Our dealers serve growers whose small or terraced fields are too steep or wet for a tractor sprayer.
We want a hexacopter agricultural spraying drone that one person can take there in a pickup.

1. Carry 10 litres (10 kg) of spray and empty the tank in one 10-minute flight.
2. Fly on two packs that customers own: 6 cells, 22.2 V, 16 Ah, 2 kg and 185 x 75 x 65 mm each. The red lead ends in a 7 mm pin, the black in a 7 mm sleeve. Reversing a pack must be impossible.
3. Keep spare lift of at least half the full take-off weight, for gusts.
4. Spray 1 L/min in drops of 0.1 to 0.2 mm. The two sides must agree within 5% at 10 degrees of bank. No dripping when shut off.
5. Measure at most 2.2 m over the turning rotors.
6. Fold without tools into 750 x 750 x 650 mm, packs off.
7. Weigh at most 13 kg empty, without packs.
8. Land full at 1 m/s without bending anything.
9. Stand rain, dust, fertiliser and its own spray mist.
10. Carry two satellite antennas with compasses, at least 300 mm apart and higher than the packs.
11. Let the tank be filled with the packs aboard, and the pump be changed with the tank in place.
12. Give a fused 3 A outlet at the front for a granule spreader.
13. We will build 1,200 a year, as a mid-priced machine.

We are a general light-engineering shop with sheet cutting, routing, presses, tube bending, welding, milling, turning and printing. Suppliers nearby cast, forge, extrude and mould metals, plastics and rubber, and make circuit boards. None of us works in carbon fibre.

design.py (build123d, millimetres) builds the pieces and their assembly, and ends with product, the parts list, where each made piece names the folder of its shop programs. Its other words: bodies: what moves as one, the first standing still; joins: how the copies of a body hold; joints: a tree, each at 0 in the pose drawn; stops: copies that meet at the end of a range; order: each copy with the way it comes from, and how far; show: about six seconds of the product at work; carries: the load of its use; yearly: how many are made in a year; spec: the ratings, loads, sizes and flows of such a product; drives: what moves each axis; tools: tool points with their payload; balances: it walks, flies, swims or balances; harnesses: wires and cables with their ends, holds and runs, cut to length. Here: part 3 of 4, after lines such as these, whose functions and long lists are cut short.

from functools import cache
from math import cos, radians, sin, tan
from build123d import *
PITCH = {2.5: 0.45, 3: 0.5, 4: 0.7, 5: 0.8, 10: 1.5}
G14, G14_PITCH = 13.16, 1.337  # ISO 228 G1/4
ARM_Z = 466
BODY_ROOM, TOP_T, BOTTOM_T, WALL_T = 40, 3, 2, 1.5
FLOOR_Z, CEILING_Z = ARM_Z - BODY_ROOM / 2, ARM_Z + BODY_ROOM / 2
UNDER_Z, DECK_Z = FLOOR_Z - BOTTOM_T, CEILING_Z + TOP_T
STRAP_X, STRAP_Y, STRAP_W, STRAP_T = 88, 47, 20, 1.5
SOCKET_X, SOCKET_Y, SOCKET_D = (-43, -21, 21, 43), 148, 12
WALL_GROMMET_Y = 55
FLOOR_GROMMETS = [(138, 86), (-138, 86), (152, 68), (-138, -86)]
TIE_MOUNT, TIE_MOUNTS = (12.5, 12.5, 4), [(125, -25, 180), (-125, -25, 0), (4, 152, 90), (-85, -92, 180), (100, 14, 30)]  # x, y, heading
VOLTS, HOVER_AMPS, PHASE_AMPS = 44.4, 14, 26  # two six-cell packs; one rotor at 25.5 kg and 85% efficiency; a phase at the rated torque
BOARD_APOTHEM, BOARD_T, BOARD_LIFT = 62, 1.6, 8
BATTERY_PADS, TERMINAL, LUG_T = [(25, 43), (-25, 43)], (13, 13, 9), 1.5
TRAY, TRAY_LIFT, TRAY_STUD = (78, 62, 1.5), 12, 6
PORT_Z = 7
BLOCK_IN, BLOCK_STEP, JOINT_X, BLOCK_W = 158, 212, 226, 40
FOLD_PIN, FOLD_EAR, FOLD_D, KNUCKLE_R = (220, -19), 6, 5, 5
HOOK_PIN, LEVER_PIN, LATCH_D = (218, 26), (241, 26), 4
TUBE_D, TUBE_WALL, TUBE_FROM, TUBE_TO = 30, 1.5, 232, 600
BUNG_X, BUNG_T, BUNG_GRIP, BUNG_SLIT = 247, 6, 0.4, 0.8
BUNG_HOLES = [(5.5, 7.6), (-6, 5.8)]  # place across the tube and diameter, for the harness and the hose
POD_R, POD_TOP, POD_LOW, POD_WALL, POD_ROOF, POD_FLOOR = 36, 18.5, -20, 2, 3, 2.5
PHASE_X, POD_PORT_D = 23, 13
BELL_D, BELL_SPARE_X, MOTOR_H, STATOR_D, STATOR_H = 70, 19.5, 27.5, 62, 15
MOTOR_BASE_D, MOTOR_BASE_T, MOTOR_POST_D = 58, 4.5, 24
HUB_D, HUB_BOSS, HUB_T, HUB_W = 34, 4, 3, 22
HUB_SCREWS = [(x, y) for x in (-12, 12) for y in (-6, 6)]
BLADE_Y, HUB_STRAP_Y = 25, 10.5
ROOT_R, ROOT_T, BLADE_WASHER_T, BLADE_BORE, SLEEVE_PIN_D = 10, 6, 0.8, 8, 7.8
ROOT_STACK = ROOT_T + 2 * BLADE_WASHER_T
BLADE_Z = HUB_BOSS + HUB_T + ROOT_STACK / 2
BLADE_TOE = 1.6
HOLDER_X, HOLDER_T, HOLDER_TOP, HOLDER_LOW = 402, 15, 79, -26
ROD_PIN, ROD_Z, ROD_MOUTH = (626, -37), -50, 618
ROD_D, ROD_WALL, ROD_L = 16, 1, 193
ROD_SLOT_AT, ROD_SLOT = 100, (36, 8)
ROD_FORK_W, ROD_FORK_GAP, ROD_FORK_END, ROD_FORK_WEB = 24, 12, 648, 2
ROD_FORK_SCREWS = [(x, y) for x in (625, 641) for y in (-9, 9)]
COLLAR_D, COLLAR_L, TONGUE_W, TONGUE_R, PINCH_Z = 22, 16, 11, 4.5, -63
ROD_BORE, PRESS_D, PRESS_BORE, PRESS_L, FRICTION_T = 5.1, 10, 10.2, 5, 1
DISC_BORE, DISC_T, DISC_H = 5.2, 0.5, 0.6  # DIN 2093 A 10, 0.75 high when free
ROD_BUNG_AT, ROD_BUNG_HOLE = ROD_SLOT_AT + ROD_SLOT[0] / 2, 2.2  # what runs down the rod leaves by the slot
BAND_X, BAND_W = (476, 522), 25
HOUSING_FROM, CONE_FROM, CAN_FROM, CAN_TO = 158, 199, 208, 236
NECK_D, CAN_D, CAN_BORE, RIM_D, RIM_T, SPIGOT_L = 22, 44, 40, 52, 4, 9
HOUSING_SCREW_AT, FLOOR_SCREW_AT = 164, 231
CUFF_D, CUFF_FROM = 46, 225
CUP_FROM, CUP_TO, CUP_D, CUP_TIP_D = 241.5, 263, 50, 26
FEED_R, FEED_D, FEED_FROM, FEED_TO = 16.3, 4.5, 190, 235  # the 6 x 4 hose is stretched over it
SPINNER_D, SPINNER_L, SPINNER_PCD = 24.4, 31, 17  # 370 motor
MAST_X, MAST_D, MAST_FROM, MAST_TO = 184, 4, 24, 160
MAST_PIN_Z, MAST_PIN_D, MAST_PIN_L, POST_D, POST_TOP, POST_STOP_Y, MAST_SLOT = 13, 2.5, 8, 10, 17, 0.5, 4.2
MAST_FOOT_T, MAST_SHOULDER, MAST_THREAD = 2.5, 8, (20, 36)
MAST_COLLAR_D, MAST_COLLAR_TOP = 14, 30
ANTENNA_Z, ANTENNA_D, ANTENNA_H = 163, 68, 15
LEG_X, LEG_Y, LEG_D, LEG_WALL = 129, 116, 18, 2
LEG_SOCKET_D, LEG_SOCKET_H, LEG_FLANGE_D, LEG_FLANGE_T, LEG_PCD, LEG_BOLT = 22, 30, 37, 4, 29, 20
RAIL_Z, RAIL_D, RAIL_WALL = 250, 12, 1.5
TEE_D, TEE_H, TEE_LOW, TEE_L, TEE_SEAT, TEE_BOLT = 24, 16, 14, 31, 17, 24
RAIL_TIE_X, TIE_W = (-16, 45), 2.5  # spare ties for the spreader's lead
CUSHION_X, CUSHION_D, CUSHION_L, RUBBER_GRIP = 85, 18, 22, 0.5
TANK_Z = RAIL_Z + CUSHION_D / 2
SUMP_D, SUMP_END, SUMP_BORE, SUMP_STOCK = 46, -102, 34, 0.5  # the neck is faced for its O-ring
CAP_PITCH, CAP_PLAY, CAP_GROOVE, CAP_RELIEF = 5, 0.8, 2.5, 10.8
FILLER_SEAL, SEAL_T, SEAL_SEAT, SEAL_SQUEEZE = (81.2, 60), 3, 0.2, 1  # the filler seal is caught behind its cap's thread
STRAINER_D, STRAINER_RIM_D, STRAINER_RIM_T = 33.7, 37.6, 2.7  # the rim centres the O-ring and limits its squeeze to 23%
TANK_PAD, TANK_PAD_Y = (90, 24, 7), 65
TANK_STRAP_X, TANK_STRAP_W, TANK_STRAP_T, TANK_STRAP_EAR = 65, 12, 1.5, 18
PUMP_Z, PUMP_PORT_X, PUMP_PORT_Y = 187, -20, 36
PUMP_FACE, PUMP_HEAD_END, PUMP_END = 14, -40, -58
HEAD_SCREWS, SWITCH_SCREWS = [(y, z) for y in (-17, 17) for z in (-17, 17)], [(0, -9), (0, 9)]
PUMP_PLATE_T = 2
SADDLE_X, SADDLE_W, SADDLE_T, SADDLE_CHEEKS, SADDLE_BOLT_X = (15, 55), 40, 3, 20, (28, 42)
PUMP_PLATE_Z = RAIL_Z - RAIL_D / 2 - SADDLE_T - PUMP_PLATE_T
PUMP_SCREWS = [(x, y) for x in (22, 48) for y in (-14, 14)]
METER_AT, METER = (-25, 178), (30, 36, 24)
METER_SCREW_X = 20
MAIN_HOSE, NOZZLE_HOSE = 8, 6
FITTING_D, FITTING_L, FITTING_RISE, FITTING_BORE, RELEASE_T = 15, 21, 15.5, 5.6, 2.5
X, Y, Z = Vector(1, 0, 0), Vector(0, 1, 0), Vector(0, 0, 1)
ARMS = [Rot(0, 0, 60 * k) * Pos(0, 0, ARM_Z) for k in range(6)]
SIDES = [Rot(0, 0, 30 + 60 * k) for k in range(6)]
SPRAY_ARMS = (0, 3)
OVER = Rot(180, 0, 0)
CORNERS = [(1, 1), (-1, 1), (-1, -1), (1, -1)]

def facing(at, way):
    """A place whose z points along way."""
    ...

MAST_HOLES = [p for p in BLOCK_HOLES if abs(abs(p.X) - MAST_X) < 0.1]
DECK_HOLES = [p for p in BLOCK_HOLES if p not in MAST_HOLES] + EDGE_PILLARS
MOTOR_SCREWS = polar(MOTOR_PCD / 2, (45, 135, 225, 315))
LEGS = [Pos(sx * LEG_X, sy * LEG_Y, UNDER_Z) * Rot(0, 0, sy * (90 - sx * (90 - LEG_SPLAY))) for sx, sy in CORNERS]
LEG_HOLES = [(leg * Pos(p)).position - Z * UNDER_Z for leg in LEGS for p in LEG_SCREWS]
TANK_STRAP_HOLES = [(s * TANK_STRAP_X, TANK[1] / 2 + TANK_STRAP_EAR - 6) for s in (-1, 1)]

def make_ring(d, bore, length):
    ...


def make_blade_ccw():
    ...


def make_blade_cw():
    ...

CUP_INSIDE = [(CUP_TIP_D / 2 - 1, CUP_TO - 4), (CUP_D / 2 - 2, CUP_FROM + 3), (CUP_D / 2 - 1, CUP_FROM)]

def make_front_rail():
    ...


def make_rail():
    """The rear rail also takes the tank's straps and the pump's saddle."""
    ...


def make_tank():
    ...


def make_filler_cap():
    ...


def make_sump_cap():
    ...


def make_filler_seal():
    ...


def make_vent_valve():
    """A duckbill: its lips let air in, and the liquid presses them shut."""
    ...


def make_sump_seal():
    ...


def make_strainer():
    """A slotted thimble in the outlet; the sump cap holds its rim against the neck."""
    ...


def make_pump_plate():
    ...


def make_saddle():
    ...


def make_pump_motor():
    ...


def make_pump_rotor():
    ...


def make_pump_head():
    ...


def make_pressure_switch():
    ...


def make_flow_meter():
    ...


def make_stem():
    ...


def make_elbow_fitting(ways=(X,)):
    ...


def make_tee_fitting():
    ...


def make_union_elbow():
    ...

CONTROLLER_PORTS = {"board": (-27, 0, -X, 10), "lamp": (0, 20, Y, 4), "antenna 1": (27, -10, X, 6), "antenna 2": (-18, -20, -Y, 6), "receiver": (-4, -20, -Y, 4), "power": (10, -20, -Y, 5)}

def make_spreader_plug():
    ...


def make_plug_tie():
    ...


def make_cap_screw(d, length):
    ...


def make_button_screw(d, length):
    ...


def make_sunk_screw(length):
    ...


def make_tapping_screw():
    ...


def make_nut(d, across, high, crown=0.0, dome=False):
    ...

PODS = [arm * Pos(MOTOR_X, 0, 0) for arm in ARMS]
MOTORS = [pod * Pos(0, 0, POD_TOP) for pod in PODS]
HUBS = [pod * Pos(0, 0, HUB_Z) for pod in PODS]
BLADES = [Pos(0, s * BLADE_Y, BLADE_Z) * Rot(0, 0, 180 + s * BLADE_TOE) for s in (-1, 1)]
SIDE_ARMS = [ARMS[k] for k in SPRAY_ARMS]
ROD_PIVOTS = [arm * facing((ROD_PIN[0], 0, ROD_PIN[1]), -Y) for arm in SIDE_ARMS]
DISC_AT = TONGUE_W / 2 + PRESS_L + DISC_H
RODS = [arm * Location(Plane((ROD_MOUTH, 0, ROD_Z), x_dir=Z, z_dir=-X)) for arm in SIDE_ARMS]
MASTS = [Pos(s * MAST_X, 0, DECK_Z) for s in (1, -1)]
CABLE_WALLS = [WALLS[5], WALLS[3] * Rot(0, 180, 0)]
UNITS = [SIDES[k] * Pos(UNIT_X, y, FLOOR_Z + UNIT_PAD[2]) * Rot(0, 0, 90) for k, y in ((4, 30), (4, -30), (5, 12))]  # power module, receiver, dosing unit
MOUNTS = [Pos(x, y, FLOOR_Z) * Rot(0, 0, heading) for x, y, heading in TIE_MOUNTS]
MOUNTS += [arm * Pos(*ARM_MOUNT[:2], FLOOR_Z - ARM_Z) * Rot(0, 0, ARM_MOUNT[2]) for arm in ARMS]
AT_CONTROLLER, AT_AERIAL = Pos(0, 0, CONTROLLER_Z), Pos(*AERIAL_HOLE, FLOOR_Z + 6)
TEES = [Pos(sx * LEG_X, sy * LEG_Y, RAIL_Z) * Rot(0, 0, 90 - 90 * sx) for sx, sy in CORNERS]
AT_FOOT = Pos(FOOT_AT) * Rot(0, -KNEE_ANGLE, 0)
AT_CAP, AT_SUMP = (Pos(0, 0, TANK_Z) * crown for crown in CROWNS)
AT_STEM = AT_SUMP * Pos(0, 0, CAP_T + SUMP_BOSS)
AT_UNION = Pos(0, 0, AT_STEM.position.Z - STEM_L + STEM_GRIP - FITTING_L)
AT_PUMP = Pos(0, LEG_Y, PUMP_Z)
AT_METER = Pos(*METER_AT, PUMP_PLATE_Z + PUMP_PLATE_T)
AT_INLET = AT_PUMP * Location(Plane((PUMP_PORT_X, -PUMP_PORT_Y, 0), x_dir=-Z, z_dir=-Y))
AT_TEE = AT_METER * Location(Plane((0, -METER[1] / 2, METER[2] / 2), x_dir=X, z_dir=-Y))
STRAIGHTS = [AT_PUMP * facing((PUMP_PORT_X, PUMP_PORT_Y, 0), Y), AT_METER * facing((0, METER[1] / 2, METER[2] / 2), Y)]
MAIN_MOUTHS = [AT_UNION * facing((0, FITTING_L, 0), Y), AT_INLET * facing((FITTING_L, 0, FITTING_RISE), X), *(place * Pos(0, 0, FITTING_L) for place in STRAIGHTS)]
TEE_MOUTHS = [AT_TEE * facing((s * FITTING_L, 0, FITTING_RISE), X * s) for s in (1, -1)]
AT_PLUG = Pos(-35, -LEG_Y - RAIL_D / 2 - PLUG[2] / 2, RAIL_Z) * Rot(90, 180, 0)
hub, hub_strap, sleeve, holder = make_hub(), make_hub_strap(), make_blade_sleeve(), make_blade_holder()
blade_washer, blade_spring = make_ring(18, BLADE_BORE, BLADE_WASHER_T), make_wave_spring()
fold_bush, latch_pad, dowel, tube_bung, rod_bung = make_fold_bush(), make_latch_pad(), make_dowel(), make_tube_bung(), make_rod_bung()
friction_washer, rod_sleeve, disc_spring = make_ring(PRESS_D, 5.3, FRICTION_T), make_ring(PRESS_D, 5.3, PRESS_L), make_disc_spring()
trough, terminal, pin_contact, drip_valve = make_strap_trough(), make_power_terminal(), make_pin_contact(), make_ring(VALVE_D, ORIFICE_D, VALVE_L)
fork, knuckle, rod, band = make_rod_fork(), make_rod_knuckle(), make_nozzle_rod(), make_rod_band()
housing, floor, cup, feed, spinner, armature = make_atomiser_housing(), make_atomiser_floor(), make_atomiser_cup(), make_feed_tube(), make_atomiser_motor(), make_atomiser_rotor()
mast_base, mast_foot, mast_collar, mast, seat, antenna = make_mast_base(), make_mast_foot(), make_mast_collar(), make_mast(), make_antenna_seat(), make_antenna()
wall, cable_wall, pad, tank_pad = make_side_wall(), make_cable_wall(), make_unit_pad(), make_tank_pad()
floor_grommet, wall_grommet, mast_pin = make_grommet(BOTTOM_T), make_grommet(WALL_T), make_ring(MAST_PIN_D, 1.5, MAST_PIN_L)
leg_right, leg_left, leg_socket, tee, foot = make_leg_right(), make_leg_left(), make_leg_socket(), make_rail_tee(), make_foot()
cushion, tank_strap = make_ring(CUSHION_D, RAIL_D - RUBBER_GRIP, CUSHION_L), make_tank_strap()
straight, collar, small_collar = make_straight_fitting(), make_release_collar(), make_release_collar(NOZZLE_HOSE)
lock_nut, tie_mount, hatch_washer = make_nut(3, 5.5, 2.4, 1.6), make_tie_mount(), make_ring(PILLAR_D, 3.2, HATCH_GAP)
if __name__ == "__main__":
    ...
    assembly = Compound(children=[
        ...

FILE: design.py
        *[at * root * make_blade_ccw() for at in HUBS[0::2] for root in BLADES],  # Blade CCW
        *[at * root * make_blade_cw() for at in HUBS[1::2] for root in BLADES],  # Blade CW
        *[at * root * Pos(0, 0, -ROOT_STACK / 2) * sleeve for at in HUBS for root in BLADES],  # Blade sleeve
        *[at * root * Pos(0, 0, z) * blade_washer for at in HUBS for root in BLADES for z in (-ROOT_STACK / 2, ROOT_T / 2)],  # Blade washer
        *[at * root * Pos(0, 0, ROOT_STACK / 2) * blade_spring for at in HUBS for root in BLADES],  # Blade spring washer
        *[at * Pos(0, y, HUB_BOSS) * OVER * make_button_screw(4, 16) for at in HUBS for y in (-BLADE_Y, BLADE_Y)],  # Blade bolt
        *[arm * Location(Plane.YZ.offset(HOLDER_X - HOLDER_T / 2)) * holder for arm in ARMS],  # Blade holder
        *[arm * fork for arm in SIDE_ARMS],  # Rod fork
        *[arm * Pos(x, y, POD_LOW + POD_FLOOR) * make_button_screw(3, 8) for arm in SIDE_ARMS for x, y in ROD_FORK_SCREWS],  # Fork screw
        *[arm * knuckle for arm in SIDE_ARMS],  # Rod knuckle
        *[arm * facing((ROD_PIN[0], ROD_FORK_W / 2, ROD_PIN[1]), Y) * make_button_screw(5, 35) for arm in SIDE_ARMS],  # Rod bolt
        *[at * Pos(0, 0, -TONGUE_W / 2 - FRICTION_T) * friction_washer for at in ROD_PIVOTS],  # Rod friction washer
        *[at * Pos(0, 0, TONGUE_W / 2) * rod_sleeve for at in ROD_PIVOTS],  # Rod sleeve
        *[at * Pos(0, 0, DISC_AT) * Rot(turn, 0, 0) * disc_spring for at in ROD_PIVOTS for turn in (180, 0)],  # Rod spring washer
        *[at * Pos(0, 0, DISC_AT + DISC_H) * make_nut(5, 8, 4.7, 1.5) for at in ROD_PIVOTS],  # Rod nut
        *[arm * facing((ROD_MOUTH - COLLAR_L / 2, TONGUE_W / 2, PINCH_Z), Y) * make_cap_screw(3, 12) for arm in SIDE_ARMS],  # Knuckle screw
        *[at * rod for at in RODS],  # Nozzle rod
        *[at * Pos(0, 0, ROD_BUNG_AT + BUNG_T) * OVER * rod_bung for at in RODS],  # Rod bung
        *[arm * Pos(x, 0, 0) * band for arm, x in zip(SIDE_ARMS, BAND_X)],  # Rod band
        *[at * housing for at in RODS],  # Atomiser housing
        *[at * facing((0, s * NECK_D / 2, HOUSING_SCREW_AT), Y * s) * make_button_screw(3, 4) for at in RODS for s in (-1, 1)],  # Housing screw
        *[at * floor for at in RODS],  # Atomiser floor
        *[at * facing((0, s * CUFF_D / 2, FLOOR_SCREW_AT), Y * s) * make_button_screw(3, 8) for at in RODS for s in (-1, 1)],  # Atomiser floor screw
        *[at * spinner for at in RODS],  # Atomiser motor
        *[at * armature for at in RODS],  # Atomiser rotor
        *[at * Pos(0, s * SPINNER_PCD / 2, CAN_TO + RIM_T - 0.04) * make_sunk_screw(6) for at in RODS for s in (-1, 1)],  # Atomiser motor screw
        *[at * Pos(FEED_R, 0, FEED_FROM) * feed for at in RODS],  # Feed tube
        *[at * Pos(FEED_R, 0, FEED_TO) * drip_valve for at in RODS],  # Anti-drip valve
        RODS[0] * cup,  # Purple cup-1
        RODS[1] * cup,  # Red cup-1
        *[at * Pos(0, 0, CUP_TO) * make_nut(4, 7, 3.2, 4.8, True) for at in RODS],  # Cup nut
        *[at * mast_base for at in MASTS],  # Mast base
        *[Pos(p + Z * (DECK_Z + MAST_FOOT_T)) * make_button_screw(3, 12) for p in MAST_HOLES],  # Mast screw
        *[at * mast_foot for at in MASTS],  # Mast foot
        *[at * facing((-MAST_PIN_L / 2, 0, MAST_PIN_Z), X) * mast_pin for at in MASTS],  # Mast pin
        *[at * mast_collar for at in MASTS],  # Mast collar
        *[at * mast for at in MASTS],  # Mast
        *[at * seat for at in MASTS],  # Antenna seat
        *[at * Pos(0, 0, ANTENNA_Z) * antenna for at in MASTS],  # Antenna
        *[at * leg_socket for at in LEGS],  # Leg socket
        *[Pos(p + Z * FLOOR_Z) * make_button_screw(3, 6) for p in LEG_HOLES],  # Leg socket screw
        *[at * leg_right for at in LEGS[0::2]],  # Right leg
        *[at * leg_left for at in LEGS[1::2]],  # Left leg
        *[at * facing((0, LEG_SOCKET_D / 2, -LEG_BOLT), Y) * make_button_screw(3, 30) for at in LEGS],  # Leg bolt
        *[at * facing((0, -LEG_SOCKET_D / 2, -LEG_BOLT), -Y) * lock_nut for at in LEGS],  # Leg nut
        *[at * AT_FOOT * foot for at in LEGS],  # Foot
        *[at * tee for at in TEES],  # Rail tee
        *[at * facing((TEE_D / 2, 0, 0), X) * make_button_screw(3, 30) for at in TEES],  # Tee screw
        *[at * facing((-TEE_BOLT, sx * sy * TEE_H / 2, 0), Y * sx * sy) * make_button_screw(3, 22) for at, (sx, sy) in zip(TEES, CORNERS)],  # Rail bolt
        *[at * facing((-TEE_BOLT, -sx * sy * TEE_H / 2, 0), -Y * sx * sy) * lock_nut for at, (sx, sy) in zip(TEES, CORNERS)],  # Rail nut
        Pos(0, LEG_Y, RAIL_Z) * make_rail(),  # Rail-1
        Pos(0, -LEG_Y, RAIL_Z) * make_front_rail(),  # Front rail-1
        *[facing((sx * CUSHION_X - CUSHION_L / 2, sy * LEG_Y, RAIL_Z), X) * cushion for sx, sy in CORNERS],  # Cushion
        Pos(0, 0, TANK_Z) * make_tank(),  # Tank-1
        *[Pos(0, y, UNDER_Z - TANK_PAD[2]) * tank_pad for y in (-TANK_PAD_Y, TANK_PAD_Y)],  # Tank pad
        *[Pos(x, 0, 0) * tank_strap for x, _ in TANK_STRAP_HOLES],  # Tank strap
        *[Pos(x, y, FLOOR_Z) * make_button_screw(3, 8) for x, y in TANK_STRAP_HOLES],  # Tank strap bolt
        *[Pos(x, y, UNDER_Z - TANK_STRAP_T) * OVER * lock_nut for x, y in TANK_STRAP_HOLES],  # Tank strap nut
        *[Pos(x, LEG_Y, RAIL_Z - RAIL_D / 2 - TANK_STRAP_T) * OVER * make_tapping_screw() for x, _ in TANK_STRAP_HOLES],  # Tank strap screw
        AT_CAP * make_filler_cap(),  # Filler cap-1
        AT_CAP * Pos(0, 0, -SEAL_T) * make_filler_seal(),  # Filler seal-1
        AT_CAP * make_vent_valve(),  # Vent valve-1
        AT_SUMP * make_sump_cap(),  # Sump cap-1
        AT_SUMP * Pos(0, 0, -STRAINER_RIM_T / 2) * make_sump_seal(),  # Sump seal-1
        Pos(0, 0, TANK_Z + SUMP_END) * make_strainer(),  # Strainer-1
        AT_STEM * make_stem(),  # Sump stem-1
        AT_UNION * make_union_elbow(),  # Union elbow-1
        *[at * collar for at in (AT_UNION * Pos(0, 0, FITTING_L), MAIN_MOUTHS[0])],  # Union collar
        Pos(0, 0, PUMP_PLATE_Z) * make_pump_plate(),  # Pump plate-1
        Pos(0, LEG_Y, RAIL_Z) * make_saddle(),  # Saddle-1
        *[Pos(x, LEG_Y + y, RAIL_Z - RAIL_D / 2) * make_button_screw(4, 12) for x, y in PUMP_SCREWS],  # Pump screw
        *[facing((x, LEG_Y + SADDLE_CHEEKS / 2, RAIL_Z), Y) * make_cap_screw(3, 20) for x in SADDLE_BOLT_X],  # Saddle screw
        AT_PUMP * make_pump_motor(),  # Pump motor-1
        AT_PUMP * make_pump_rotor(),  # Pump rotor-1
        AT_PUMP * make_pump_head(),  # Pump head-1
        AT_PUMP * make_pressure_switch(),  # Pump end cap-1
        *[AT_PUMP * facing((PUMP_HEAD_END, y, z), -X) * make_cap_screw(4, 60) for y, z in HEAD_SCREWS],  # Pump head screw
        *[AT_PUMP * facing((PUMP_END, y, z), -X) * make_cap_screw(3, 25) for y, z in SWITCH_SCREWS],  # End cap screw
        AT_INLET * make_elbow_fitting(),  # Inlet elbow-1
        MAIN_MOUTHS[1] * collar,  # Inlet collar-1
        *[at * straight for at in STRAIGHTS],  # Straight fitting
        *[at * collar for at in MAIN_MOUTHS[2:]],  # Straight collar
        AT_METER * make_flow_meter(),  # Flow meter-1
        *[AT_METER * Pos(x, 0, -PUMP_PLATE_T) * OVER * make_button_screw(3, 8) for x in (-METER_SCREW_X, METER_SCREW_X)],  # Meter screw
        AT_TEE * make_tee_fitting(),  # Hose tee-1
        *[at * small_collar for at in TEE_MOUTHS],  # Tee collar
        AT_PLUG * make_spreader_plug(),  # Spreader plug-1
        Pos(AT_PLUG.position.X, -LEG_Y, RAIL_Z) * make_plug_tie(),  # Plug tie-1
        *[facing((x, -LEG_Y, RAIL_Z), X) * make_ring(RAIL_D + 2, RAIL_D, TIE_W) for x in RAIL_TIE_X],  # Rail tie
    ])


# The product
def made(folder, material, finish, **more):
    return {"folder": folder, "material": material, "finish": finish, **more}


def bought(name, material, finish, grams, *threads, **more):
    return {"bought": name, "material": material, "finish": finish, "grams": grams, **({"threads": list(threads)} if threads else {}), **more}


def thread(male, d, start, end, pitch=None):
    return {"male": male, "d": d, "pitch": pitch or PITCH[d], "from": list(start), "to": list(end)}


def copies(name, count, group=0):
    """The names of one group of count copies."""
    return [f"{name}-{group * count + i + 1}" for i in range(count)]


def point(place, at=(0, 0, 0)):
    return [round(v, 3) for v in (place * Pos(at)).position]


def way(place, along):
    return [round(v, 6) for v in (place * Pos(along)).position - place.position]


CARBON = "phenolic laminate"
BLADE_NYLON = "PA6-GF30"
ALUMINIUM, DIE_CAST = "aluminium 6061-T6", "aluminium A380"
DECK_GREY, CARBON_BLACK, BLACK, BRIGHT, WHITE, BLUE = "#9a9c9e plastic", "#26282a plastic", "black anodised", "clear anodised aluminium", "white plastic", "#1e6fd8 plastic"
MOTOR = "brushless outrunner motor 6215, 180 KV, 48 V 1500 W, two 698 bearings"
SPINNER = "DC motor 370, 12 V 10 W, 12000 rpm, sealed, M4 shaft with sleeve"
PUMP = "brushless motor 48 V 60 W with driver and diaphragm pump head, 5 L/min, 3.5 bar, pressure cut-out"
POWER_SOCKET = "single-pole 7 mm bullet panel socket, 150 A, 200 A for 10 s, 500 V, anti-spark"
BATTERY_STRAP = "hook-and-loop battery strap 20 x 400 with buckle"
UNION, ELBOW, STRAIGHT, HOSE_TEE = "push-in union elbow, 8 mm tube", "push-in elbow G1/4, 8 mm tube", "push-in fitting G1/4, 8 mm tube, straight", "push-in branch tee G1/4, 6 mm tube"
STUD = thread(True, G14, (0, 0, 0), (0, 0, -7), G14_PITCH)
STANDARD = {
    "ISO7380 M2.5x4": ["Tube screw"], "ISO7380 M3x4": ["Housing screw"], "ISO7380 M3x5": ["Spacer screw", "Pod locating screw"], "ISO7380 M3x6": ["Tray screw", "Leg socket screw"],
    "ISO7380 M3x8": ["Bottom screw", "Fork screw", "Atomiser floor screw", "Tank strap bolt", "Meter screw"], "ISO7380 M3x12": ["Hub strap screw", "Mast screw"],
    "ISO7380 M3x22": ["Rail bolt"], "ISO7380 M3x30": ["Leg bolt", "Tee screw"], "ISO7380 M4x12": ["Pump screw"], "ISO7380 M4x16": ["Blade bolt"],
    "ISO7380 M5x8": ["Terminal screw"], "ISO7380 M5x35": ["Rod bolt"],
    "ISO4762 M3x8": ["Pod nose screw", "Motor screw"], "ISO4762 M3x12": ["Sleeve screw", "Hub screw", "Knuckle screw"], "ISO4762 M3x14": ["Pod clamp screw"],
    "ISO4762 M3x20": ["Saddle screw"], "ISO4762 M3x25": ["End cap screw"], "ISO4762 M4x60": ["Pump head screw"],
    "ISO10642 M3x6": ["Atomiser motor screw"], "ISO10642 M3x10": ["Deck screw"], "ISO10642 M3x14": ["Hatch screw"], "TAPPING 2.9x6.5": ["Tank strap screw"],
    "ISO10511 M3": ["Leg nut", "Rail nut", "Tank strap nut", "Hook nut"], "ISO10511 M4": ["Fold nut"], "ISO7040 M5": ["Rod nut"], "DIN1587 M4": ["Cup nut"],
    "ISO2338 2.5x6": ["Block dowel"],
}
PIECES = {
    **{name: {"bought": size, "material": "stainless steel 304", "finish": "stainless steel"} for size, names in STANDARD.items() for name in names},
    "Bottom plate": made("bottom_plate", CARBON, CARBON_BLACK),
    "Top plate": made("top_plate", CARBON, DECK_GREY),
    "Hatch": made("hatch", CARBON, DECK_GREY),
    "Side wall": made("side_wall", CARBON, CARBON_BLACK),
    "Cable wall": made("cable_wall", CARBON, CARBON_BLACK),
    "Rear wall": made("rear_wall", CARBON, CARBON_BLACK),
    "Tray": made("tray", CARBON, CARBON_BLACK),

    "Pump plate": made("pump_plate", CARBON, CARBON_BLACK),
    "Arm tube": made("arm_tube", CARBON, "#3a3d3f plastic"),
    "Nozzle rod": made("nozzle_rod", CARBON, CARBON_BLACK),
    "Mast": made("mast", "aluminium 7075-T6", BLACK),
    "Hatch seal": made("hatch_seal", "foam", "black foam"),  # closed-cell EPDM
    "Filler seal": made("filler_seal", "foam", "black foam"),  # closed-cell EPDM
    "Strap trough": made("strap_trough", "ABS", "black plastic"),
    "Latch pad": made("latch_pad", "TPU", "grey plastic"),  # 95 Shore A
    "Tube bung": made("tube_bung", "TPE", "black rubber"),
    "Rod bung": made("rod_bung", "TPE", "black rubber"),
    "Unit pad": made("unit_pad", "foam", "grey foam"),
    "Tank pad": made("tank_pad", "foam", "black foam"),
    "Blade holder": made("blade_holder", "foam", "#34352f plastic"),
    "Distribution board": made("board", "FR4", "green plastic"),
    "Hinge block": made("hinge_block", ALUMINIUM, "grey anodised"),
    "Arm socket": made("arm_socket", ALUMINIUM, BRIGHT),
    "Latch hook": made("latch_hook", ALUMINIUM, BRIGHT),
    "Latch lever": made("latch_lever", ALUMINIUM, BRIGHT),
    "Pod top": made("pod_top", DIE_CAST, "black paint"),
    "Pod bottom": made("pod_bottom", DIE_CAST, "black paint"),
    "Lens": made("lens", "PC", "#e8e4c8 plastic"),
    "Hub": made("hub", ALUMINIUM, BLACK),
    "Hub strap": made("hub_strap", ALUMINIUM, "grey anodised"),
    "Blade CCW": made("blade_ccw", BLADE_NYLON, "#667270 plastic"),
    "Blade CW": made("blade_cw", BLADE_NYLON, "#667270 plastic"),
    "Blade sleeve": made("blade_sleeve", "stainless steel 303", "stainless steel"),
    "Rod fork": made("rod_fork", ALUMINIUM, BLACK),
    "Rod knuckle": made("rod_knuckle", ALUMINIUM, BLACK),
    "Atomiser housing": made("atomiser_housing", ALUMINIUM, BLACK),
    "Atomiser floor": made("atomiser_floor", "acetal (POM)", "black plastic"),
    "Feed tube": made("feed_tube", "stainless steel 316", "stainless steel"),
    **{name: made("atomiser_cup", ALUMINIUM, finish, threads=[thread(False, 4, (0, 0, CUP_INSIDE[0][1]), (0, 0, CUP_TO))]) for name, finish in (("Purple cup", "#a0209c anodised"), ("Red cup", "#e01810 anodised"))},
    "Mast base": made("mast_base", ALUMINIUM, BLACK),
    "Mast foot": made("mast_foot", ALUMINIUM, BLACK, threads=[thread(True, POST_D, (0, 0, MAST_THREAD[0]), (0, 0, MAST_THREAD[1]))]),
    "Mast collar": made("mast_collar", ALUMINIUM, BLACK, threads=[thread(False, POST_D, (0, 0, MAST_THREAD[0]), (0, 0, MAST_COLLAR_TOP))]),
    "Antenna seat": made("antenna_seat", ALUMINIUM, BLACK),
    "Leg socket": made("leg_socket", ALUMINIUM, BLACK),
    "Right leg": made("leg_right", ALUMINIUM, BLACK),
    "Left leg": made("leg_left", ALUMINIUM, BLACK),
    "Rail tee": made("rail_tee", ALUMINIUM, BLACK),
    "Rail": made("rail", ALUMINIUM, BLACK),
    "Front rail": made("front_rail", ALUMINIUM, BLACK),
    "Saddle": made("saddle", ALUMINIUM, BLACK),
    "Tank strap": made("tank_strap", "aluminium 5052-H32", BLACK),
    "Tank": made("tank", "HDPE", "#f7e600 plastic"),
    "Filler cap": made("filler_cap", "PP", WHITE),
    "Sump cap": made("sump_cap", "PP", WHITE),
    "Pillar": bought("aluminium round spacer M3 x 40, threaded, outside 6", "aluminium", "red anodised", 2.4, thread(False, 3, (0, 0, 0), (0, 0, BODY_ROOM))),
    "Board spacer": bought("aluminium round spacer M3 x 8, threaded, outside 6", "aluminium", "red anodised", 0.5, thread(False, 3, (0, 0, 0), (0, 0, BOARD_LIFT))),
    "Tray spacer": bought("brass hexagon standoff M3 x 12 with a 6 mm stud", "brass", "brass", 2.6,
                          thread(True, 3, (0, 0, 0), (0, 0, -TRAY_STUD)), thread(False, 3, (0, 0, TRAY_LIFT - TRAY_STUD), (0, 0, TRAY_LIFT))),
    "Battery strap": bought(BATTERY_STRAP, "fabric", "#3c4040 plastic", 7),
    "Buckle": bought(BATTERY_STRAP, "acetal (POM)", "black plastic", 1.5),
    **{name: bought(POWER_SOCKET, "PA6", finish, 2, thread(True, SOCKET_D, (0, 0, 0), (0, 0, -11), 1)) for name, finish in (("Black socket", "black plastic"), ("Red socket", "#e8281e plastic"))},
    "Socket contact": bought(POWER_SOCKET, "brass", "gold", 7),
    "Pin contact": bought(POWER_SOCKET, "brass", "gold", 8),
    "Power terminal": bought("board power terminal M5, 13 x 13 x 9, 16 solder pins, 180 A, 200 A for 10 s", "brass", "tin", 11, thread(False, 5, (0, 0, 0), (0, 0, TERMINAL[2]))),
    "Socket nut": bought("panel nut M12 x 1, nylon", "PA6", "black plastic", 0.4, thread(False, SOCKET_D, (0, 0, 0), (0, 0, 3), 1)),
    "Floor grommet": bought("rubber grommet for a 12 mm hole, 12 x 8, 2 mm panel", "rubber", "black rubber", 0.95, flexible=True),
    "Wall grommet": bought("rubber grommet for a 12 mm hole, 12 x 8, 1.5 mm panel", "rubber", "black rubber", 0.9, flexible=True),
    "Flight controller": bought("agricultural flight controller 5 V 4 W, triple IMU and barometer", "aluminium", "grey anodised", 60),
    "Power module": bought("flight controller power module, 100 V in, 5 V 3 A out", "aluminium", BLACK, 35),
    "Receiver": bought("radio and telemetry receiver 2.4 GHz, 5 V 0.5 W", "ABS", "black plastic", 14),
    "Aerial": bought("sleeve dipole aerial 2.4 GHz, 3.2 x 44, with its lead", "PVC", "black plastic", 1),
    "Dosing unit": bought("spray dosing controller 5 V 0.5 W", "ABS", "black plastic", 22),
    "Status lamp": bought("flight controller LED module 5 V 0.5 W", "PC", "black plastic", 10),
    "Antenna": bought("GNSS antenna with compass, 5 V 0.5 W", "ASA", WHITE, 40),
    "Hatch washer": bought("aluminium spacer washer 3.2 x 6 x 1", "aluminium", BLACK, 0.05),
    "Fold bush": bought("flanged plain bush 5 x 6 x 6, flange 10, plastic", "acetal (POM)", "grey plastic", 0.1),
    "Blade washer": bought("ptfe washer 8 x 18 x 0.8", "PTFE", "black plastic", 0.36),
    "Blade spring washer": bought("three-wave spring 15 x 8.4 x 0.2, free height 1.45, 40 N at 1.1", "stainless spring steel 301", "stainless steel", 0.19, flexible=True),
    "Rod spring washer": bought("disc spring DIN 2093 A, 10 x 5.2 x 0.5, 325 N, stainless", "stainless spring steel 301", "stainless steel", 0.22, flexible=True),
    "Rod sleeve": bought("stainless round spacer M5 x 5, plain, outside 10", "stainless steel 304", "stainless steel", 2.2),
    "Rod friction washer": bought("laminate friction washer 5.3 x 10 x 1", "phenolic laminate", "brown plastic", 0.08),
    "Anti-drip valve": bought("press-in cartridge check valve 5.5 x 7.3, opens at 0.4 bar, 1.4 mm orifice", "stainless steel 316", "stainless steel", 1),
    "Vent valve": bought("duckbill check valve 6.4 x 12", "rubber FKM", "black rubber", 0.35),
    "Sump seal": {"bought": "ORING 38x3.5", "material": "rubber FKM", "finish": "black rubber"},
    "Fold pin": bought(f"shoulder screw 5 x {BLOCK_W}, M4, stainless", "stainless steel 304", "stainless steel", 8.8, thread(True, 4, (0, 0, -BLOCK_W), (0, 0, -BLOCK_W - 8))),
    "Hook pin": bought(f"shoulder screw 4 x {BLOCK_W}, M3, stainless", "stainless steel 304", "stainless steel", 5.2, thread(True, 3, (0, 0, -BLOCK_W), (0, 0, -BLOCK_W - 7))),
    "Lever pin": bought("shoulder screw 4 x 16, M3, stainless", "stainless steel 304", "stainless steel", 2.8, thread(True, 3, (0, 0, -16), (0, 0, -23))),
    "Mast pin": bought("spring pin ISO 8752 2.5 x 8, stainless", "stainless steel 304", "stainless steel", 0.2),
    "Speed controller": bought("potted FOC speed controller 80 A, 6 to 14 cells, with navigation LED", "epoxy", "black plastic", 55),
    "Motor base": bought(MOTOR, "aluminium 7075", BLACK, 35, *(thread(False, 3, (x, y, 0), (x, y, MOTOR_BASE_T)) for x, y in MOTOR_SCREWS)),
    "Motor stator": bought(MOTOR, "copper on silicon steel", "copper", 180),
    "Motor bearing": bought(MOTOR, "bearing steel", "steel", 7),
    "Motor bell": bought(MOTOR, "aluminium and steel", "#3e4644 anodised", 105, *(thread(False, 3, (x, y, MOTOR_H), (x, y, MOTOR_H - 5.2)) for x, y in HUB_SCREWS)),
    "Rod band": bought("hook-and-loop band 25 x 250", "fabric", "black fabric", 4),
    "Atomiser motor": bought(SPINNER, "steel", "zinc steel", 34, *(thread(False, 3, (0, y, CAN_TO), (0, y, CAN_TO - 3)) for y in (-SPINNER_PCD / 2, SPINNER_PCD / 2))),
    "Atomiser rotor": bought(SPINNER, "stainless steel 304", "stainless steel", 24, thread(True, 4, (0, 0, CUP_INSIDE[0][1]), (0, 0, CUP_TO + 4))),
    "Foot": bought("rubber tube cap for 18 mm tube", "rubber EPDM", "black rubber", 3),
    "Cushion": bought("rubber sleeve 12 x 18 x 22", "rubber EPDM", "black rubber", 3.5),
    "Strainer": bought("tank outlet strainer 34 x 30, 50 mesh", "PP", WHITE, 3),
    "Sump stem": bought("stem adaptor G1/4, 8 mm, long", "acetal (POM)", WHITE, 7, STUD),
    "Union elbow": bought(UNION, "pbt", "black plastic", 8),
    "Union collar": bought(UNION, "pom", BLUE, 0.4),
    "Inlet elbow": bought(ELBOW, "pbt", "black plastic", 10, STUD),
    "Inlet collar": bought(ELBOW, "pom", BLUE, 0.4),
    "Straight fitting": bought(STRAIGHT, "pbt", "black plastic", 6, STUD),
    "Straight collar": bought(STRAIGHT, "pom", BLUE, 0.4),
    "Hose tee": bought(HOSE_TEE, "pbt", "black plastic", 12, STUD),
    "Tee collar": bought(HOSE_TEE, "pom", BLUE, 0.4),
    "Pump motor": bought(PUMP, "aluminium", "black paint", 200, *(thread(False, 4, (x, y, PUMP_PLATE_Z - PUMP_Z), (x, y, PUMP_PLATE_Z - PUMP_Z - 9)) for x, y in PUMP_SCREWS),
                         *(thread(False, 4, (PUMP_FACE, y, z), (PUMP_FACE + 9, y, z)) for y, z in HEAD_SCREWS)),
    "Pump rotor": bought(PUMP, "steel", "steel", 80),
    "Pump head": bought(PUMP, "PP", "#d8d8cc plastic", 95, *(thread(False, G14, (PUMP_PORT_X, s * PUMP_PORT_Y, 0), (PUMP_PORT_X, s * (PUMP_PORT_Y - 9), 0), G14_PITCH) for s in (-1, 1)),
                        *(thread(False, 3, (PUMP_HEAD_END, y, z), (PUMP_HEAD_END + 9, y, z)) for y, z in SWITCH_SCREWS)),
    "Pump end cap": bought(PUMP, "PP", "black plastic", 15),
    "Flow meter": bought("turbine flow meter G1/4, 0.2 to 6 L/min, 5 V pulse output", "acetal (POM)", "black plastic", 30,
                         *(thread(False, G14, (0, s * METER[1] / 2, METER[2] / 2), (0, s * (METER[1] / 2 - 9), METER[2] / 2), G14_PITCH) for s in (-1, 1)),
                         *(thread(False, 3, (x, 0, 0), (x, 0, 5)) for x in (-METER_SCREW_X, METER_SCREW_X))),
    "Spreader plug": bought("XT30 cable socket", "PA6", "#f5d000 plastic", 1.5),
    "Tie mount": bought("self-adhesive cable tie mount 12.5 x 12.5", "ABS", "black plastic", 0.25),
    **{name: bought("nylon cable tie 2.5 x 100", "PA6", "black plastic", 0.15, flexible=True) for name in ("Plug tie", "Rail tie")},
}

# Bodies, joints and drives
LEVER_OPEN, HOOK_OPEN, BLADE_OPEN = 83, 70, 90 + BLADE_TOE
BLADE_SWING = (194, 191)  # until its leading or its trailing edge meets the hub
COLLAR_TURNS = (MAST_THREAD[0] - MAST_SHOULDER) / PITCH[POST_D]  # until it frees the mast
COLLAR_OFF = (MAST_THREAD[1] - MAST_THREAD[0] + 2) / PITCH[POST_D]  # until it has left its thread
HOLDER_OFF, BAND_OFF = 100, ARM_Z + ROD_Z - ROD_D / 2 - STRAP_T  # clear of the blades' sweep; down to the ground
BODIES, JOINTS, STOPS, DRIVES = {"frame": ["Bottom plate-1"]}, [], [], []
UNIT_NAMES = ["Flight controller-1", "Power module-1", "Receiver-1", "Dosing unit-1"]
LEG_NAMES = ["Right leg-1", "Left leg-1", "Right leg-2", "Left leg-2"]
CUPS = ["Purple cup-1", "Red cup-1"]
SOCKET_NAMES = ["Black socket-1", "Red socket-1", "Black socket-2", "Red socket-2"]
CONTACT_NAMES = ["Pin contact-1", "Socket contact-1", "Pin contact-2", "Socket contact-2"]
RAIL_NAMES = ["Rail-1", "Front rail-1"]
FITTINGS = {"Union elbow-1": copies("Union collar", 2), "Inlet elbow-1": ["Inlet collar-1"], "Straight fitting-1": ["Straight collar-1"], "Straight fitting-2": ["Straight collar-2"],
            "Hose tee-1": copies("Tee collar", 2)}
JOINS = [
    *([pad, under, "glue"] for pad, under in zip(copies("Unit pad", 4) + copies("Tank pad", 2), ["Tray-1"] + ["Bottom plate-1"] * 5)),
    *([unit, pad, "glue"] for unit, pad in zip(UNIT_NAMES, copies("Unit pad", 4))),
    *([mount, "Bottom plate-1", "glue"] for mount in copies("Tie mount", len(MOUNTS))),
    *([f"Foot-{k + 1}", name, "press"] for k, name in enumerate(LEG_NAMES)),
    *([f"Cushion-{k + 1}", RAIL_NAMES[k // 2], "press"] for k in range(4)),
    ["Status lamp-1", "Rear wall-1", "glue"], ["Aerial-1", "Bottom plate-1", "glue"], ["Vent valve-1", "Filler cap-1", "press"],
    *([trough, "Hatch-1", "glue"] for trough in copies("Strap trough", 2)),
    *([terminal, "Distribution board-1", "solder"] for terminal in copies("Power terminal", 2)),
    ["Union elbow-1", "Sump stem-1", "press"],  # gripped by the elbow's collet
    *([tie, "Front rail-1", "tie"] for tie in ("Plug tie-1", *copies("Rail tie", 2))), ["Plug tie-1", "Spreader plug-1", "tie"],
    *([strap, "Hatch-1", "tie"] for strap in copies("Battery strap", 4)),  # looped through two slots and shut by hook and loop
    # within bought units
    *([strap, buckle, "sew"] for strap, buckle in zip(copies("Battery strap", 4), copies("Buckle", 4))),
    *([contact, socket, "press"] for contact, socket in zip(CONTACT_NAMES, SOCKET_NAMES)),
    *([collar, fitting, "snap"] for fitting, collars in FITTINGS.items() for collar in collars),
]


def blades_of(k):
    return copies("Blade CW" if k % 2 else "Blade CCW", 2, k // 2)


def joint(name, kind, on, pieces, place, at, axis, **more):
    """A body of that name and the joint on which it moves."""
    BODIES[name] = pieces
    JOINTS.append({"name": name, "type": kind, "on": on, "moves": name, "at": point(place, at), "axis": way(place, axis), **more})


def stop(name, at, *between):
    STOPS.append({"joint": name, "at": at, "between": list(between)})


def each(k, **counts):
    """The k-th set of copies of several pieces."""
    return [copy for name, count in counts.items() for copy in copies(name.replace("_", " "), count, k)]


for k, arm in enumerate(ARMS):
    n = k + 1
    carried = each(k, Arm_socket=1, Fold_bush=2, Latch_pad=1, Arm_tube=1, Tube_bung=1, Sleeve_screw=2, Tube_screw=2, Pod_top=1, Pod_bottom=1, Lens=1, Speed_controller=1,
                   Pod_clamp_screw=4, Pod_nose_screw=2, Pod_locating_screw=1, Motor_base=1, Motor_stator=1, Motor_bearing=2, Motor_screw=4)
    joint(f"arm {n}", "hinge", "frame", carried, arm, (FOLD_PIN[0], 0, FOLD_PIN[1]), Y, range=[0, 90], lifted=True,
          after={f"lever {n}": LEVER_OPEN, f"hook {n}": HOOK_OPEN}, holds_by=[f"Latch lever-{n}", f"Latch pad-{n}"])
    joint(f"hook {n}", "hinge", "frame", [f"Latch hook-{n}"], arm, (HOOK_PIN[0], 0, HOOK_PIN[1]), -Y, range=[0, HOOK_OPEN], after={f"lever {n}": LEVER_OPEN}, holds_by="hand")
    joint(f"lever {n}", "hinge", f"hook {n}", each(k, Latch_lever=1, Lever_pin=1), arm, (LEVER_PIN[0], 0, LEVER_PIN[1]), -Y, range=[0, LEVER_OPEN],
          holds_by=[f"Latch lever-{n}", f"Latch pad-{n}"])  # the pad keeps it past centre, with or without lift
    joint(f"rotor {n}", "hinge", f"arm {n}", each(k, Motor_bell=1, Hub=1, Hub_strap=1, Hub_screw=4, Hub_strap_screw=2, Blade_sleeve=2, Blade_washer=4, Blade_spring_washer=2, Blade_bolt=2), MOTORS[k], (0, 0, 3), Z * (-1) ** k)
    for letter, s, name, washer in zip("ab", (-1, 1), blades_of(k), copies("Blade washer", 4, k)[::2]):
        joint(f"blade {n}{letter}", "hinge", f"rotor {n}", [name], HUBS[k], (0, s * BLADE_Y, BLADE_Z), -Z * s, range=[0, BLADE_SWING[s == (-1) ** k]], holds_by=[washer, name])
    joint(f"holder {n}", "slide", f"arm {n}", [f"Blade holder-{n}"], arm, (HOLDER_X, 0, 0), -X, range=[0, HOLDER_OFF], loose=True)  # slid off the blades, then pulled off the tube
    for at in (0, 90):
        stop(f"arm {n}", at, f"Arm socket-{n}", f"Hinge block-{n}")
    for at in (0, HOOK_OPEN):
        stop(f"hook {n}", at, f"Latch hook-{n}", f"Hinge block-{n}")
    stop(f"lever {n}", 0, f"Latch lever-{n}", f"Arm socket-{n}")
    DRIVES.append({"joint": f"rotor {n}", "by": [f"Motor stator-{n}", f"Motor bell-{n}"], "rated": 1.4, "peak": 2.3, "speed": 36000})
    JOINS += [[f"Arm socket-{n}", f"Arm tube-{n}", "clamp"], [f"Pod top-{n}", f"Arm tube-{n}", "clamp"], [f"Lens-{n}", f"Pod bottom-{n}", "glue"], [f"Speed controller-{n}", f"Pod bottom-{n}", "glue"]]
    JOINS += [[copy, f"Arm socket-{n}", "press"] for copy in each(k, Fold_bush=2, Latch_pad=1)]
    JOINS += [[f"Tube bung-{n}", f"Arm tube-{n}", "press"], *([copy, f"Hinge block-{n}", "press"] for copy in each(k, Block_dowel=2))]

for i, k in enumerate(SPRAY_ARMS):
    n, arm_name = i + 1, f"arm {k + 1}"
    BODIES[arm_name] += each(i, Rod_fork=1, Fork_screw=4, Rod_bolt=1, Rod_friction_washer=1, Rod_sleeve=1, Rod_spring_washer=2, Rod_nut=1)
    carried = each(i, Rod_knuckle=1, Knuckle_screw=1, Nozzle_rod=1, Rod_bung=1, Atomiser_housing=1, Housing_screw=2, Atomiser_floor=1, Atomiser_floor_screw=2, Atomiser_motor=1,
                   Atomiser_motor_screw=2, Feed_tube=1) + [f"Anti-drip valve-{n}"]
    joint(f"rod {n}", "hinge", arm_name, carried, ARMS[k], (ROD_PIN[0], 0, ROD_PIN[1]), -Y, range=[0, 90], holds_by=[f"Rod friction washer-{n}", f"Rod knuckle-{n}"])
    joint(f"atomiser {n}", "hinge", f"rod {n}", [f"Atomiser rotor-{n}", CUPS[i], f"Cup nut-{n}"], RODS[i], (0, 0, CAN_TO), Z)
    joint(f"band {n}", "slide", arm_name, [f"Rod band-{n}"], ARMS[k], (BAND_X[i], 0, 0), -Z, range=[0, BAND_OFF], loose=True)  # it is opened and unwound
    joint(f"mast {n}", "hinge", "frame", each(i, Mast_foot=1, Mast=1, Antenna_seat=1, Antenna=1), MASTS[i], (0, 0, MAST_PIN_Z), X, range=[0, 90],
          after={f"collar {n}": 360 * COLLAR_TURNS}, holds_by=[f"Mast collar-{n}", f"Mast base-{n}"])
    joint(f"collar {n}", "screw", f"mast {n}", [f"Mast collar-{n}"], MASTS[i], (0, 0, MAST_COLLAR_TOP), Z, range=[0, 360 * COLLAR_OFF], pitch=PITCH[POST_D], comes_out=True)
    stop(f"rod {n}", 90, f"Rod knuckle-{n}", f"Rod fork-{n}")
    stop(f"mast {n}", 0, f"Mast foot-{n}", f"Mast base-{n}")
    # half a litre a minute slows the cup to 9900 rpm, and leaves it in drops of 0.14 mm
    DRIVES.append({"joint": f"atomiser {n}", "by": [f"Atomiser motor-{n}", f"Atomiser rotor-{n}"], "rated": 0.006, "peak": 0.03, "speed": 72000})
    JOINS += [[f"Rod knuckle-{n}", f"Nozzle rod-{n}", "clamp"], [f"Rod bung-{n}", f"Nozzle rod-{n}", "press"],
              [f"Feed tube-{n}", f"Atomiser floor-{n}", "press"], [f"Anti-drip valve-{n}", f"Atomiser floor-{n}", "press"], [f"Mast pin-{n}", f"Mast base-{n}", "press"],
              [f"Mast-{n}", f"Mast foot-{n}", "glue"], [f"Antenna seat-{n}", f"Mast-{n}", "glue"], [f"Antenna-{n}", f"Antenna seat-{n}", "glue"]]

joint("pump", "hinge", "frame", ["Pump rotor-1"], AT_PUMP, (17, 0, 0), X)
joint("cap", "screw", "frame", ["Filler cap-1", "Filler seal-1", "Vent valve-1"], AT_CAP, (0, 0, 0), Z, range=[0, 6 * 360], pitch=CAP_PITCH, comes_out=True)
DRIVES.append({"joint": "pump", "by": ["Pump motor-1", "Pump rotor-1"], "rated": 0.15, "peak": 0.4, "speed": 18000})


# Order of assembly
def put(names, along=None, travel=30, place=Pos()):
    step = {"put": [names] if isinstance(names, str) else names}
    return step if along is None else {**step, "from": way(place, along), "travel": travel}


def group(name, steps, along, travel, place=Pos()):
    return [{"group": name, "steps": steps}, put("@" + name, along, travel, place)]


def from_both_sides(name, k, place):
    return [put(copy, Y * s, 15, place) for copy, s in zip(copies(name, 2, k), (-1, 1))]


def arm_steps(k):
    n, arm = k + 1, ARMS[k]
    motor = [put(f"Pod top-{n}"), put(each(k, Motor_base=1, Motor_stator=1, Motor_bearing=2, Motor_bell=1), Z), put(each(k, Motor_screw=4), -Z)]
    tub = [put(f"Pod bottom-{n}"), put(f"Speed controller-{n}", Z), put(f"Lens-{n}", Z)]
    if k in SPRAY_ARMS:
        tub += [put(each(k // 3, Rod_fork=1), -Z), put(each(k // 3, Fork_screw=4), Z, 40)]
    socket = [put(f"Arm socket-{n}"), *from_both_sides("Fold bush", k, arm), put(f"Latch pad-{n}", X, 20, arm)]
    boom = [
        put(f"Arm tube-{n}"), *group(f"motor {n}", motor, Z, 40), put(f"Pod locating screw-{n}", Z),
        *group(f"controller {n}", tub, -Z, 40), put(each(k, Pod_clamp_screw=4), Z), put(each(k, Pod_nose_screw=2), -Z), put(f"Tube bung-{n}", -X, 30, arm),
    ]
    return [
        *group(f"socket {n}", socket, X, 30, arm), put(f"Fold pin-{n}", Y, 50, arm), put(f"Fold nut-{n}", -Y, 20, arm),
        put(f"Latch hook-{n}", Z), put(f"Hook pin-{n}", Y, 50, arm), put(f"Hook nut-{n}", -Y, 20, arm), put(f"Latch lever-{n}", X, 60, arm), put(f"Lever pin-{n}", Y, 40, arm),
        *group(f"boom {n}", boom, X, 60, arm), *from_both_sides("Tube screw", k, arm), put(each(k, Sleeve_screw=2), Y, 30, arm),
    ]


def nozzle_steps(i):
    n, arm, rod = i + 1, SIDE_ARMS[i], RODS[i]
    drive = [put(f"Atomiser floor-{n}"), put(f"Anti-drip valve-{n}", Z, 20, rod), put(f"Feed tube-{n}", -Z, 20, rod),
             put(each(i, Atomiser_motor=1, Atomiser_rotor=1), -Z, 50, rod), put(each(i, Atomiser_motor_screw=2), Z, 40, rod)]
    lance = [
        put(f"Nozzle rod-{n}"), put(f"Rod bung-{n}", Z, 80, rod), put(f"Rod knuckle-{n}", -Z, 30, rod), put(f"Knuckle screw-{n}", Y, 30, arm),
        put(f"Atomiser housing-{n}", Z, 50, rod), *from_both_sides("Housing screw", i, rod),
    ]
    return [
        put(f"Rod friction washer-{n}", -Y, 30, arm), *group(f"lance {n}", lance, -Z, 40), put(f"Rod bolt-{n}", Y, 40, arm),
        *(put(copy, -Y, 25, arm) for copy in each(i, Rod_sleeve=1, Rod_spring_washer=2, Rod_nut=1)),
        *group(f"atomiser drive {n}", drive, Z, 50, rod), *from_both_sides("Atomiser floor screw", i, rod),
        put(CUPS[i], Z, 40, rod), put(f"Cup nut-{n}", Z, 20, rod),
    ]


def propeller_steps(k):
    washers = copies("Blade washer", 4, k)
    steps = [put(each(k, Hub=1)), put(each(k, Blade_sleeve=2), Z), put(washers[0::2], Z), *(put(name, Z) for name in blades_of(k)[::(-1) ** k]), put(washers[1::2], Z),
             put(each(k, Blade_spring_washer=2), Z), put(each(k, Hub_strap=1), Z), put(each(k, Hub_strap_screw=2), Z), put(each(k, Blade_bolt=2), -Z)]
    return [*group(f"propeller {k + 1}", steps, Z, 40), put(each(k, Hub_screw=4), Z),
            {"put": each(k, Blade_holder=1), "path": [way(ARMS[k], X * -60), [0, 0, 120]]}]


PUMP_STEPS = [
    put(["Pump motor-1", "Pump rotor-1", "Pump head-1", "Pump end cap-1"]), put(copies("Pump head screw", 4) + copies("End cap screw", 2), -X, 90),
    put(["Inlet elbow-1", "Inlet collar-1"], -Y), put(["Straight fitting-1", "Straight collar-1"], Y),
    *group("meter", [put("Pump plate-1"), put("Flow meter-1", Z), put(copies("Meter screw", 2), -Z), put(["Straight fitting-2", "Straight collar-2"], Y), put(["Hose tee-1", *copies("Tee collar", 2)], -Y)], Z, 30),
    put("Saddle-1", Z), put(copies("Pump screw", 4), Z),
]


def trestle_steps(i):
    """A rail with its two legs; the rear one carries the tank's straps."""
    steps = [put(RAIL_NAMES[i])]
    for k in (2 * i, 2 * i + 1):
        (sx, sy), n = CORNERS[k], k + 1
        steps += [put(f"Cushion-{n}", X * sx, 50), put(f"Rail tee-{n}", X * sx), put(f"Rail bolt-{n}", Y * sy), put(f"Rail nut-{n}", -Y * sy),
                  put(LEG_NAMES[k], -Z, 270), put(f"Tee screw-{n}", X * sx, 40), put(f"Foot-{n}", -Z, 30, LEGS[k] * AT_FOOT)]
    if i == 0:
        steps += [put(copies("Tank strap", 2), -Z), put(copies("Tank strap screw", 2), -Z)]
    bolts = [put(f"{name}-{k + 1}", Y * s, 35, LEGS[k]) for k in (2 * i, 2 * i + 1) for name, s in (("Leg bolt", 1), ("Leg nut", -1))]
    return [*group(f"trestle {i + 1}", steps, -Z, 300), *bolts]


DECK_STEPS = [put("Top plate-1"), *(put([socket, contact], Z, 40) for socket, contact in zip(SOCKET_NAMES, CONTACT_NAMES)), put(copies("Socket nut", 4), -Z)]
ORDER = [
    put("Bottom plate-1"), put(copies("Floor grommet", 4), Z), put(copies("Tie mount", len(MOUNTS)), Z), put("Aerial-1", Z, 60),
    put(copies("Leg socket", 4), -Z), put(copies("Leg socket screw", 12), Z),
    *(step for k in range(6) for step in group(f"block {k + 1}", [put(each(k, Hinge_block=1)), put(each(k, Block_dowel=2), -Z)], Z, 30)),
    put(copies("Pillar", 12) + copies("Board spacer", 4), Z), put(copies("Bottom screw", 48) + copies("Spacer screw", 4), -Z),
    put(copies("Tank pad", 2), -Z), put("Tank-1", -Z, 60), *trestle_steps(0), *trestle_steps(1), put(copies("Tank strap bolt", 2), Z), put(copies("Tank strap nut", 2), -Z),
    *group("pump set", PUMP_STEPS, -Z, 60), put(copies("Saddle screw", 2), Y),
    put("Strainer-1", -Z, 40), put("Sump seal-1", -Z), {**put("Sump cap-1", -Z), "lead": CAP_PITCH, "at": point(AT_SUMP)},
    put("Sump stem-1", -Z), put(["Union elbow-1", *copies("Union collar", 2)], -Z),
    put("Spreader plug-1", -Y), {"put": ["Plug tie-1", *copies("Rail tie", 2)], "in_place": "tied"},
    *group("board", [put("Distribution board-1"), put(copies("Power terminal", 2), Z)], Z, 50),
    put(copies("Tray spacer", 4), Z), put("Tray-1", Z), put(copies("Tray screw", 4), Z), put(copies("Unit pad", 4), Z, 50), put(UNIT_NAMES, Z, 50),
    *(step for k in range(6) for step in arm_steps(k)),
    *nozzle_steps(0), *nozzle_steps(1),
    put(copies("Side wall", 3) + copies("Cable wall", 2) + ["Rear wall-1"], Z, 60), put("Status lamp-1", Y), put("Wall grommet-1", X, 20, SIDES[5]), put("Wall grommet-2", X, 20, SIDES[3]),
    *group("deck", DECK_STEPS, Z, 60), put(copies("Deck screw", len(DECK_HOLES)), Z), put(copies("Terminal screw", 2), Z),
    put(copies("Mast base", 2), Z), put(copies("Mast screw", 4), Z), put(copies("Mast foot", 2), Z), put("Mast pin-1", -X), put("Mast pin-2", X),
    *(put(copies(name, 2), Z, 40) for name in ("Mast collar", "Mast", "Antenna seat", "Antenna")),
    {"group": "filler", "steps": [put("Filler cap-1"), put(["Filler seal-1", "Vent valve-1"], -Z, 40)]}, {**put("@filler", Z, 40), "lead": CAP_PITCH, "at": point(AT_CAP)},
    put("Hatch seal-1", Z), put(copies("Hatch washer", 6), Z),
    *group("hatch", [put("Hatch-1"), put(copies("Buckle", 4), Z), {"put": copies("Battery strap", 4), "in_place": "threaded"}, put(copies("Strap trough", 2), -Z)], Z, 40), put(copies("Hatch screw", 6), Z),
    *(step for k in range(6) for step in propeller_steps(k)),
    {"put": copies("Rod band", 2), "in_place": "wound"},
]


# Rails
#   VBAT   44.4 V, two packs in series on the deck sockets, 87 A in hover, 200 A for seconds: AWG 6, with lugs screwed to the board's terminals;
#          the rotors have no fuse, as one that blew would drop the aircraft; their controllers limit the current
#   VPUMP  3 A fuse F1;  VSPREAD  3 A fuse F2;  VCTRL  2 A fuse F3, to the power module, which gives the flight controller 5 V 3 A
#   +12V   3 A, converter U1 behind fuse F4, for the atomisers;  +5V  0.1 A, U2, for the dosing unit and the flow meter
# Loads and sensors
#   rotor motors: an 80 A speed controller in each pod, 14 A in hover, 34 A peak; harnesses Arm and Phases
#   atomiser motors: Q1 and Q2 on the board, 0.8 A each; harnesses Arm 1 and Arm 4
#   pump: its own driver, 1.4 A, set by the dosing unit, which reads the flow meter; harnesses Pump, Pump tail and Dosing
#   antennas, receiver, lamp: the flight controller's ports, a lead each; the receiver's aerial has a coaxial lead
# Stopping: the radio disarms the rotors, each driver stops when its signal is lost, and the packs' plugs isolate.
def end(copy, by, place, at, out, **more):
    return {"on": copy, "by": by, "at": point(place, at), "out": way(place, out), **more}


def on_board(reference, **more):
    return {"board": "Distribution board-1", "ref": reference, **more}


def port(copy, place, socket):
    x, y, out, pins = socket
    return end(copy, f"JST GH {pins}", place, (x, y, PORT_Z), out, row=way(place, Z.cross(out)))


def on_controller(name):
    return port("Flight controller-1", AT_CONTROLLER, CONTROLLER_PORTS[name])


def hold(place, at, along, **by):
    return {**by, "at": point(place, at), "along": way(place, along)}


def on_mount(k, d, **more):
    return hold(MOUNTS[k], (0, 0, TIE_MOUNT[2] + d / 2), X, tie=f"Tie mount-{k + 1}", **more)


def in_bung(k, hole, **more):
    return hold(ARMS[k], (BUNG_X + BUNG_T / 2, BUNG_HOLES[hole][0], 0), X, by=f"Tube bung-{k + 1}", **more)


def through(place, *points):
    return [point(place, at) for at in points]


def wires(nets, size, amps, start="a", finish="b", first=1):
    """Pin for pin; supplies are red, returns black, signals white."""
    colour = {"+": "red", "V": "red", "G": "black"}
    return [[net, f"{start}.{first + i}", f"{finish}.{i + 1}", f"{size} {colour.get(net[0], 'white')}", amps] for i, net in enumerate(nets)]


def lead(name, after, a, b, run, holds=None, cover=None, **contents):
    """A harness without branches."""
    via = ["a", *run, "b"]
    return {"name": name, "after": after, "ends": {"a": a, "b": b}, "holds": holds or {}, "runs": [{"via": via, "cover": cover} if cover else via], **contents}


def hose(name, after, a, b, run, d, holds=None):
    return lead(name, after, a, b, run, holds, cables=[{"kind": f"clear PU hose {d} mm", "d": d, "from": "a", "to": "b"}])


WORLD, INSIDE = Pos(), Pos(0, 0, ARM_Z)
ROD_TURN = [(610, 0, 6), (632, 0, -3), (640, 0, -22), (632, 0, -44), (610, 0, ROD_Z)]
BESIDE_HOSE = (ROD_MOUTH - ROD_SLOT_AT / 2, 0, ROD_Z - 4)  # the atomiser's pair runs down the wall opposite the slot


def arm_harness(k):
    n, arm = k + 1, ARMS[k]
    fitted = f"@boom {n}"
    ends = {"power": on_board(f"J{n}", after=fitted), "signal": on_board(f"J{n + 10}", after=fitted), "esc": end(f"Speed controller-{n}", "lead", PODS[k], (2, 5.5, 0), -X)}
    holds = {"fork": on_mount(len(TIE_MOUNTS) + k, 8, after=fitted), "tube": in_bung(k, 0, after=f"Tube bung-{n}")}
    bow = ["fork", 209, *through(arm, (124, 64, -9), (136, 46, -6), (136, 20, -4), (154, 5, -3), (JOINT_X, 5, 0)), "tube"]  # pays out 30 mm as the arm folds
    trunk = ["tube", 359 if k in SPRAY_ARMS else 404]
    runs = [["power", 39, "fork"], ["signal", 60, "fork"], {"via": bow, "cover": "braid"}]
    cores = wires(["GND", "VBAT"], "AWG14 silicone", HOVER_AMPS, "power", "esc")
    cores += [[f"M{n}", "signal.1", "esc.3", "AWG26 silicone white", 0.01], ["GND", "signal.2", "esc.4", "AWG26 silicone black", 0.01]]
    if k in SPRAY_ARMS:
        i = SPRAY_ARMS.index(k)
        ends["disc"] = end(f"Atomiser motor-{i + 1}", "solder", RODS[i], (0, 0, CAN_TO - SPINNER_L), -Z, row=way(RODS[i], Y), pitch=4)
        holds["pod"] = hold(arm, (TUBE_TO + 5, 6, -2), X)
        holds["rod"] = hold(RODS[i], (0, 0, ROD_BUNG_AT + BUNG_T / 2), Z, by=f"Rod bung-{i + 1}", after=f"@lance {i + 1}")
        runs += [{"via": [*trunk, "pod"], "cover": "braid"}, ["pod", 49, "esc"], ["pod", 200, *through(arm * Pos(0, 2.5, 0), *ROD_TURN[1:], BESIDE_HOSE), "rod", 126, "disc"]]
        cores += wires(["+12V", f"DISC{i + 1}"], "AWG26 silicone", 0.8, "signal", "disc", 3)
    else:
        runs.append({"via": [*trunk, "esc"], "cover": "braid"})
    return {"name": f"Arm {n}", "after": f"@controller {n}", "ends": ends, "holds": holds, "runs": runs, "wires": cores}


def phase_leads(k):
    n, pod = k + 1, PODS[k]
    motor, esc = end(f"Motor base-{n}", "lead", pod, (PHASE_X, 0, POD_TOP), -Z), end(f"Speed controller-{n}", "solder", pod, (8, -2, 2.5), -Y, row=way(pod, X), pitch=4)
    return lead(f"Phases {n}", f"Pod locating screw-{n}", motor, esc, [75, *through(pod, (24, -8, 5), (19, -21, 5), (7, -24, 5))],
                wires=wires([f"PHASE_{phase}{n}" for phase in "UVW"], "AWG14 silicone", PHASE_AMPS))


def nozzle_hose(i):
    n, s, arm, leg = i + 1, (1, -1)[i], SIDE_ARMS[i], LEG_NAMES[i]
    beside_leg = s * (LEG_X + (LEG_D + NOZZLE_HOSE) / 2)
    holds = {name: hold(WORLD, (beside_leg, LEG_Y, z), Z, tie=leg) for name, z in (("low", 310), ("high", 370))}
    holds["tube"] = in_bung(SPRAY_ARMS[i], 1)
    run = [160 - s * METER_AT[0], [s * 105, 136, 256], [s * 132, 128, 272], "low", 61, "high", 368, [*FLOOR_GROMMETS[i], UNDER_Z],
           *through(arm, (128, s * 68, 6), (122, s * 36, 8), (136, s * 10, 7), (165, -6, 7), (JOINT_X, -6, 1)), "tube", 647, *through(arm, (TUBE_TO - 20, -3, 6)), *through(arm * Pos(0, -2, 0), *ROD_TURN),
           *through(RODS[i], (2, 0, ROD_SLOT_AT - 25), (8, 0, ROD_SLOT_AT), (18, 0, ROD_SLOT_AT + 30))]
    tee, feed = end(f"Tee collar-{n}", "fitting", TEE_MOUTHS[i], (0, 0, RELEASE_T), Z), end(f"Feed tube-{n}", "fitting", RODS[i], (FEED_R, 0, FEED_FROM), -Z)
    return hose(f"Nozzle hose {n}", f"@atomiser drive {n}", tee, feed, run, NOZZLE_HOSE, holds)


def antenna_lead(i):
    n, s, mast = i + 1, (1, -1)[i], MASTS[i]
    holds = {name: hold(mast, (s * (MAST_D / 2 + 1.6), 0, z), -Z, tie=f"Mast-{n}") for name, z in (("high", 115), ("low", 65))}
    holds["floor"] = on_mount(i, 3.2)
    run = [56, "high", 51, "low", 250, *through(INSIDE, (s * 205, -20, 50), (s * 228, -45, 28)), *through(CABLE_WALLS[i], (WALL_GROMMET_Y, 2, s * 28), (WALL_GROMMET_Y, 0, -s * 10)), "floor",
           *([102, [80, -18, 468]] if s > 0 else [145, *through(INSIDE, (-80, -30, 4), (-40, -50, 10), (-20, -40, 10))])]
    return lead(f"Antenna {n}", f"Antenna-{n}", end(f"Antenna-{n}", "lead", mast, (s * 20, 0, ANTENNA_Z), -Z), on_controller(f"antenna {n}"), run, holds,
                cables=[{"kind": "6x0.08 flex cable", "d": 3.2, "from": "a", "to": "b", "amps": 0.1}])


THROTTLE_NETS = ["M1", "M2", "M3", "M4", "M5", "M6", "SPRAY", "FLOW", "GND", "GND"]
POWER_AT, RECEIVER_AT, DOSING_AT = UNITS
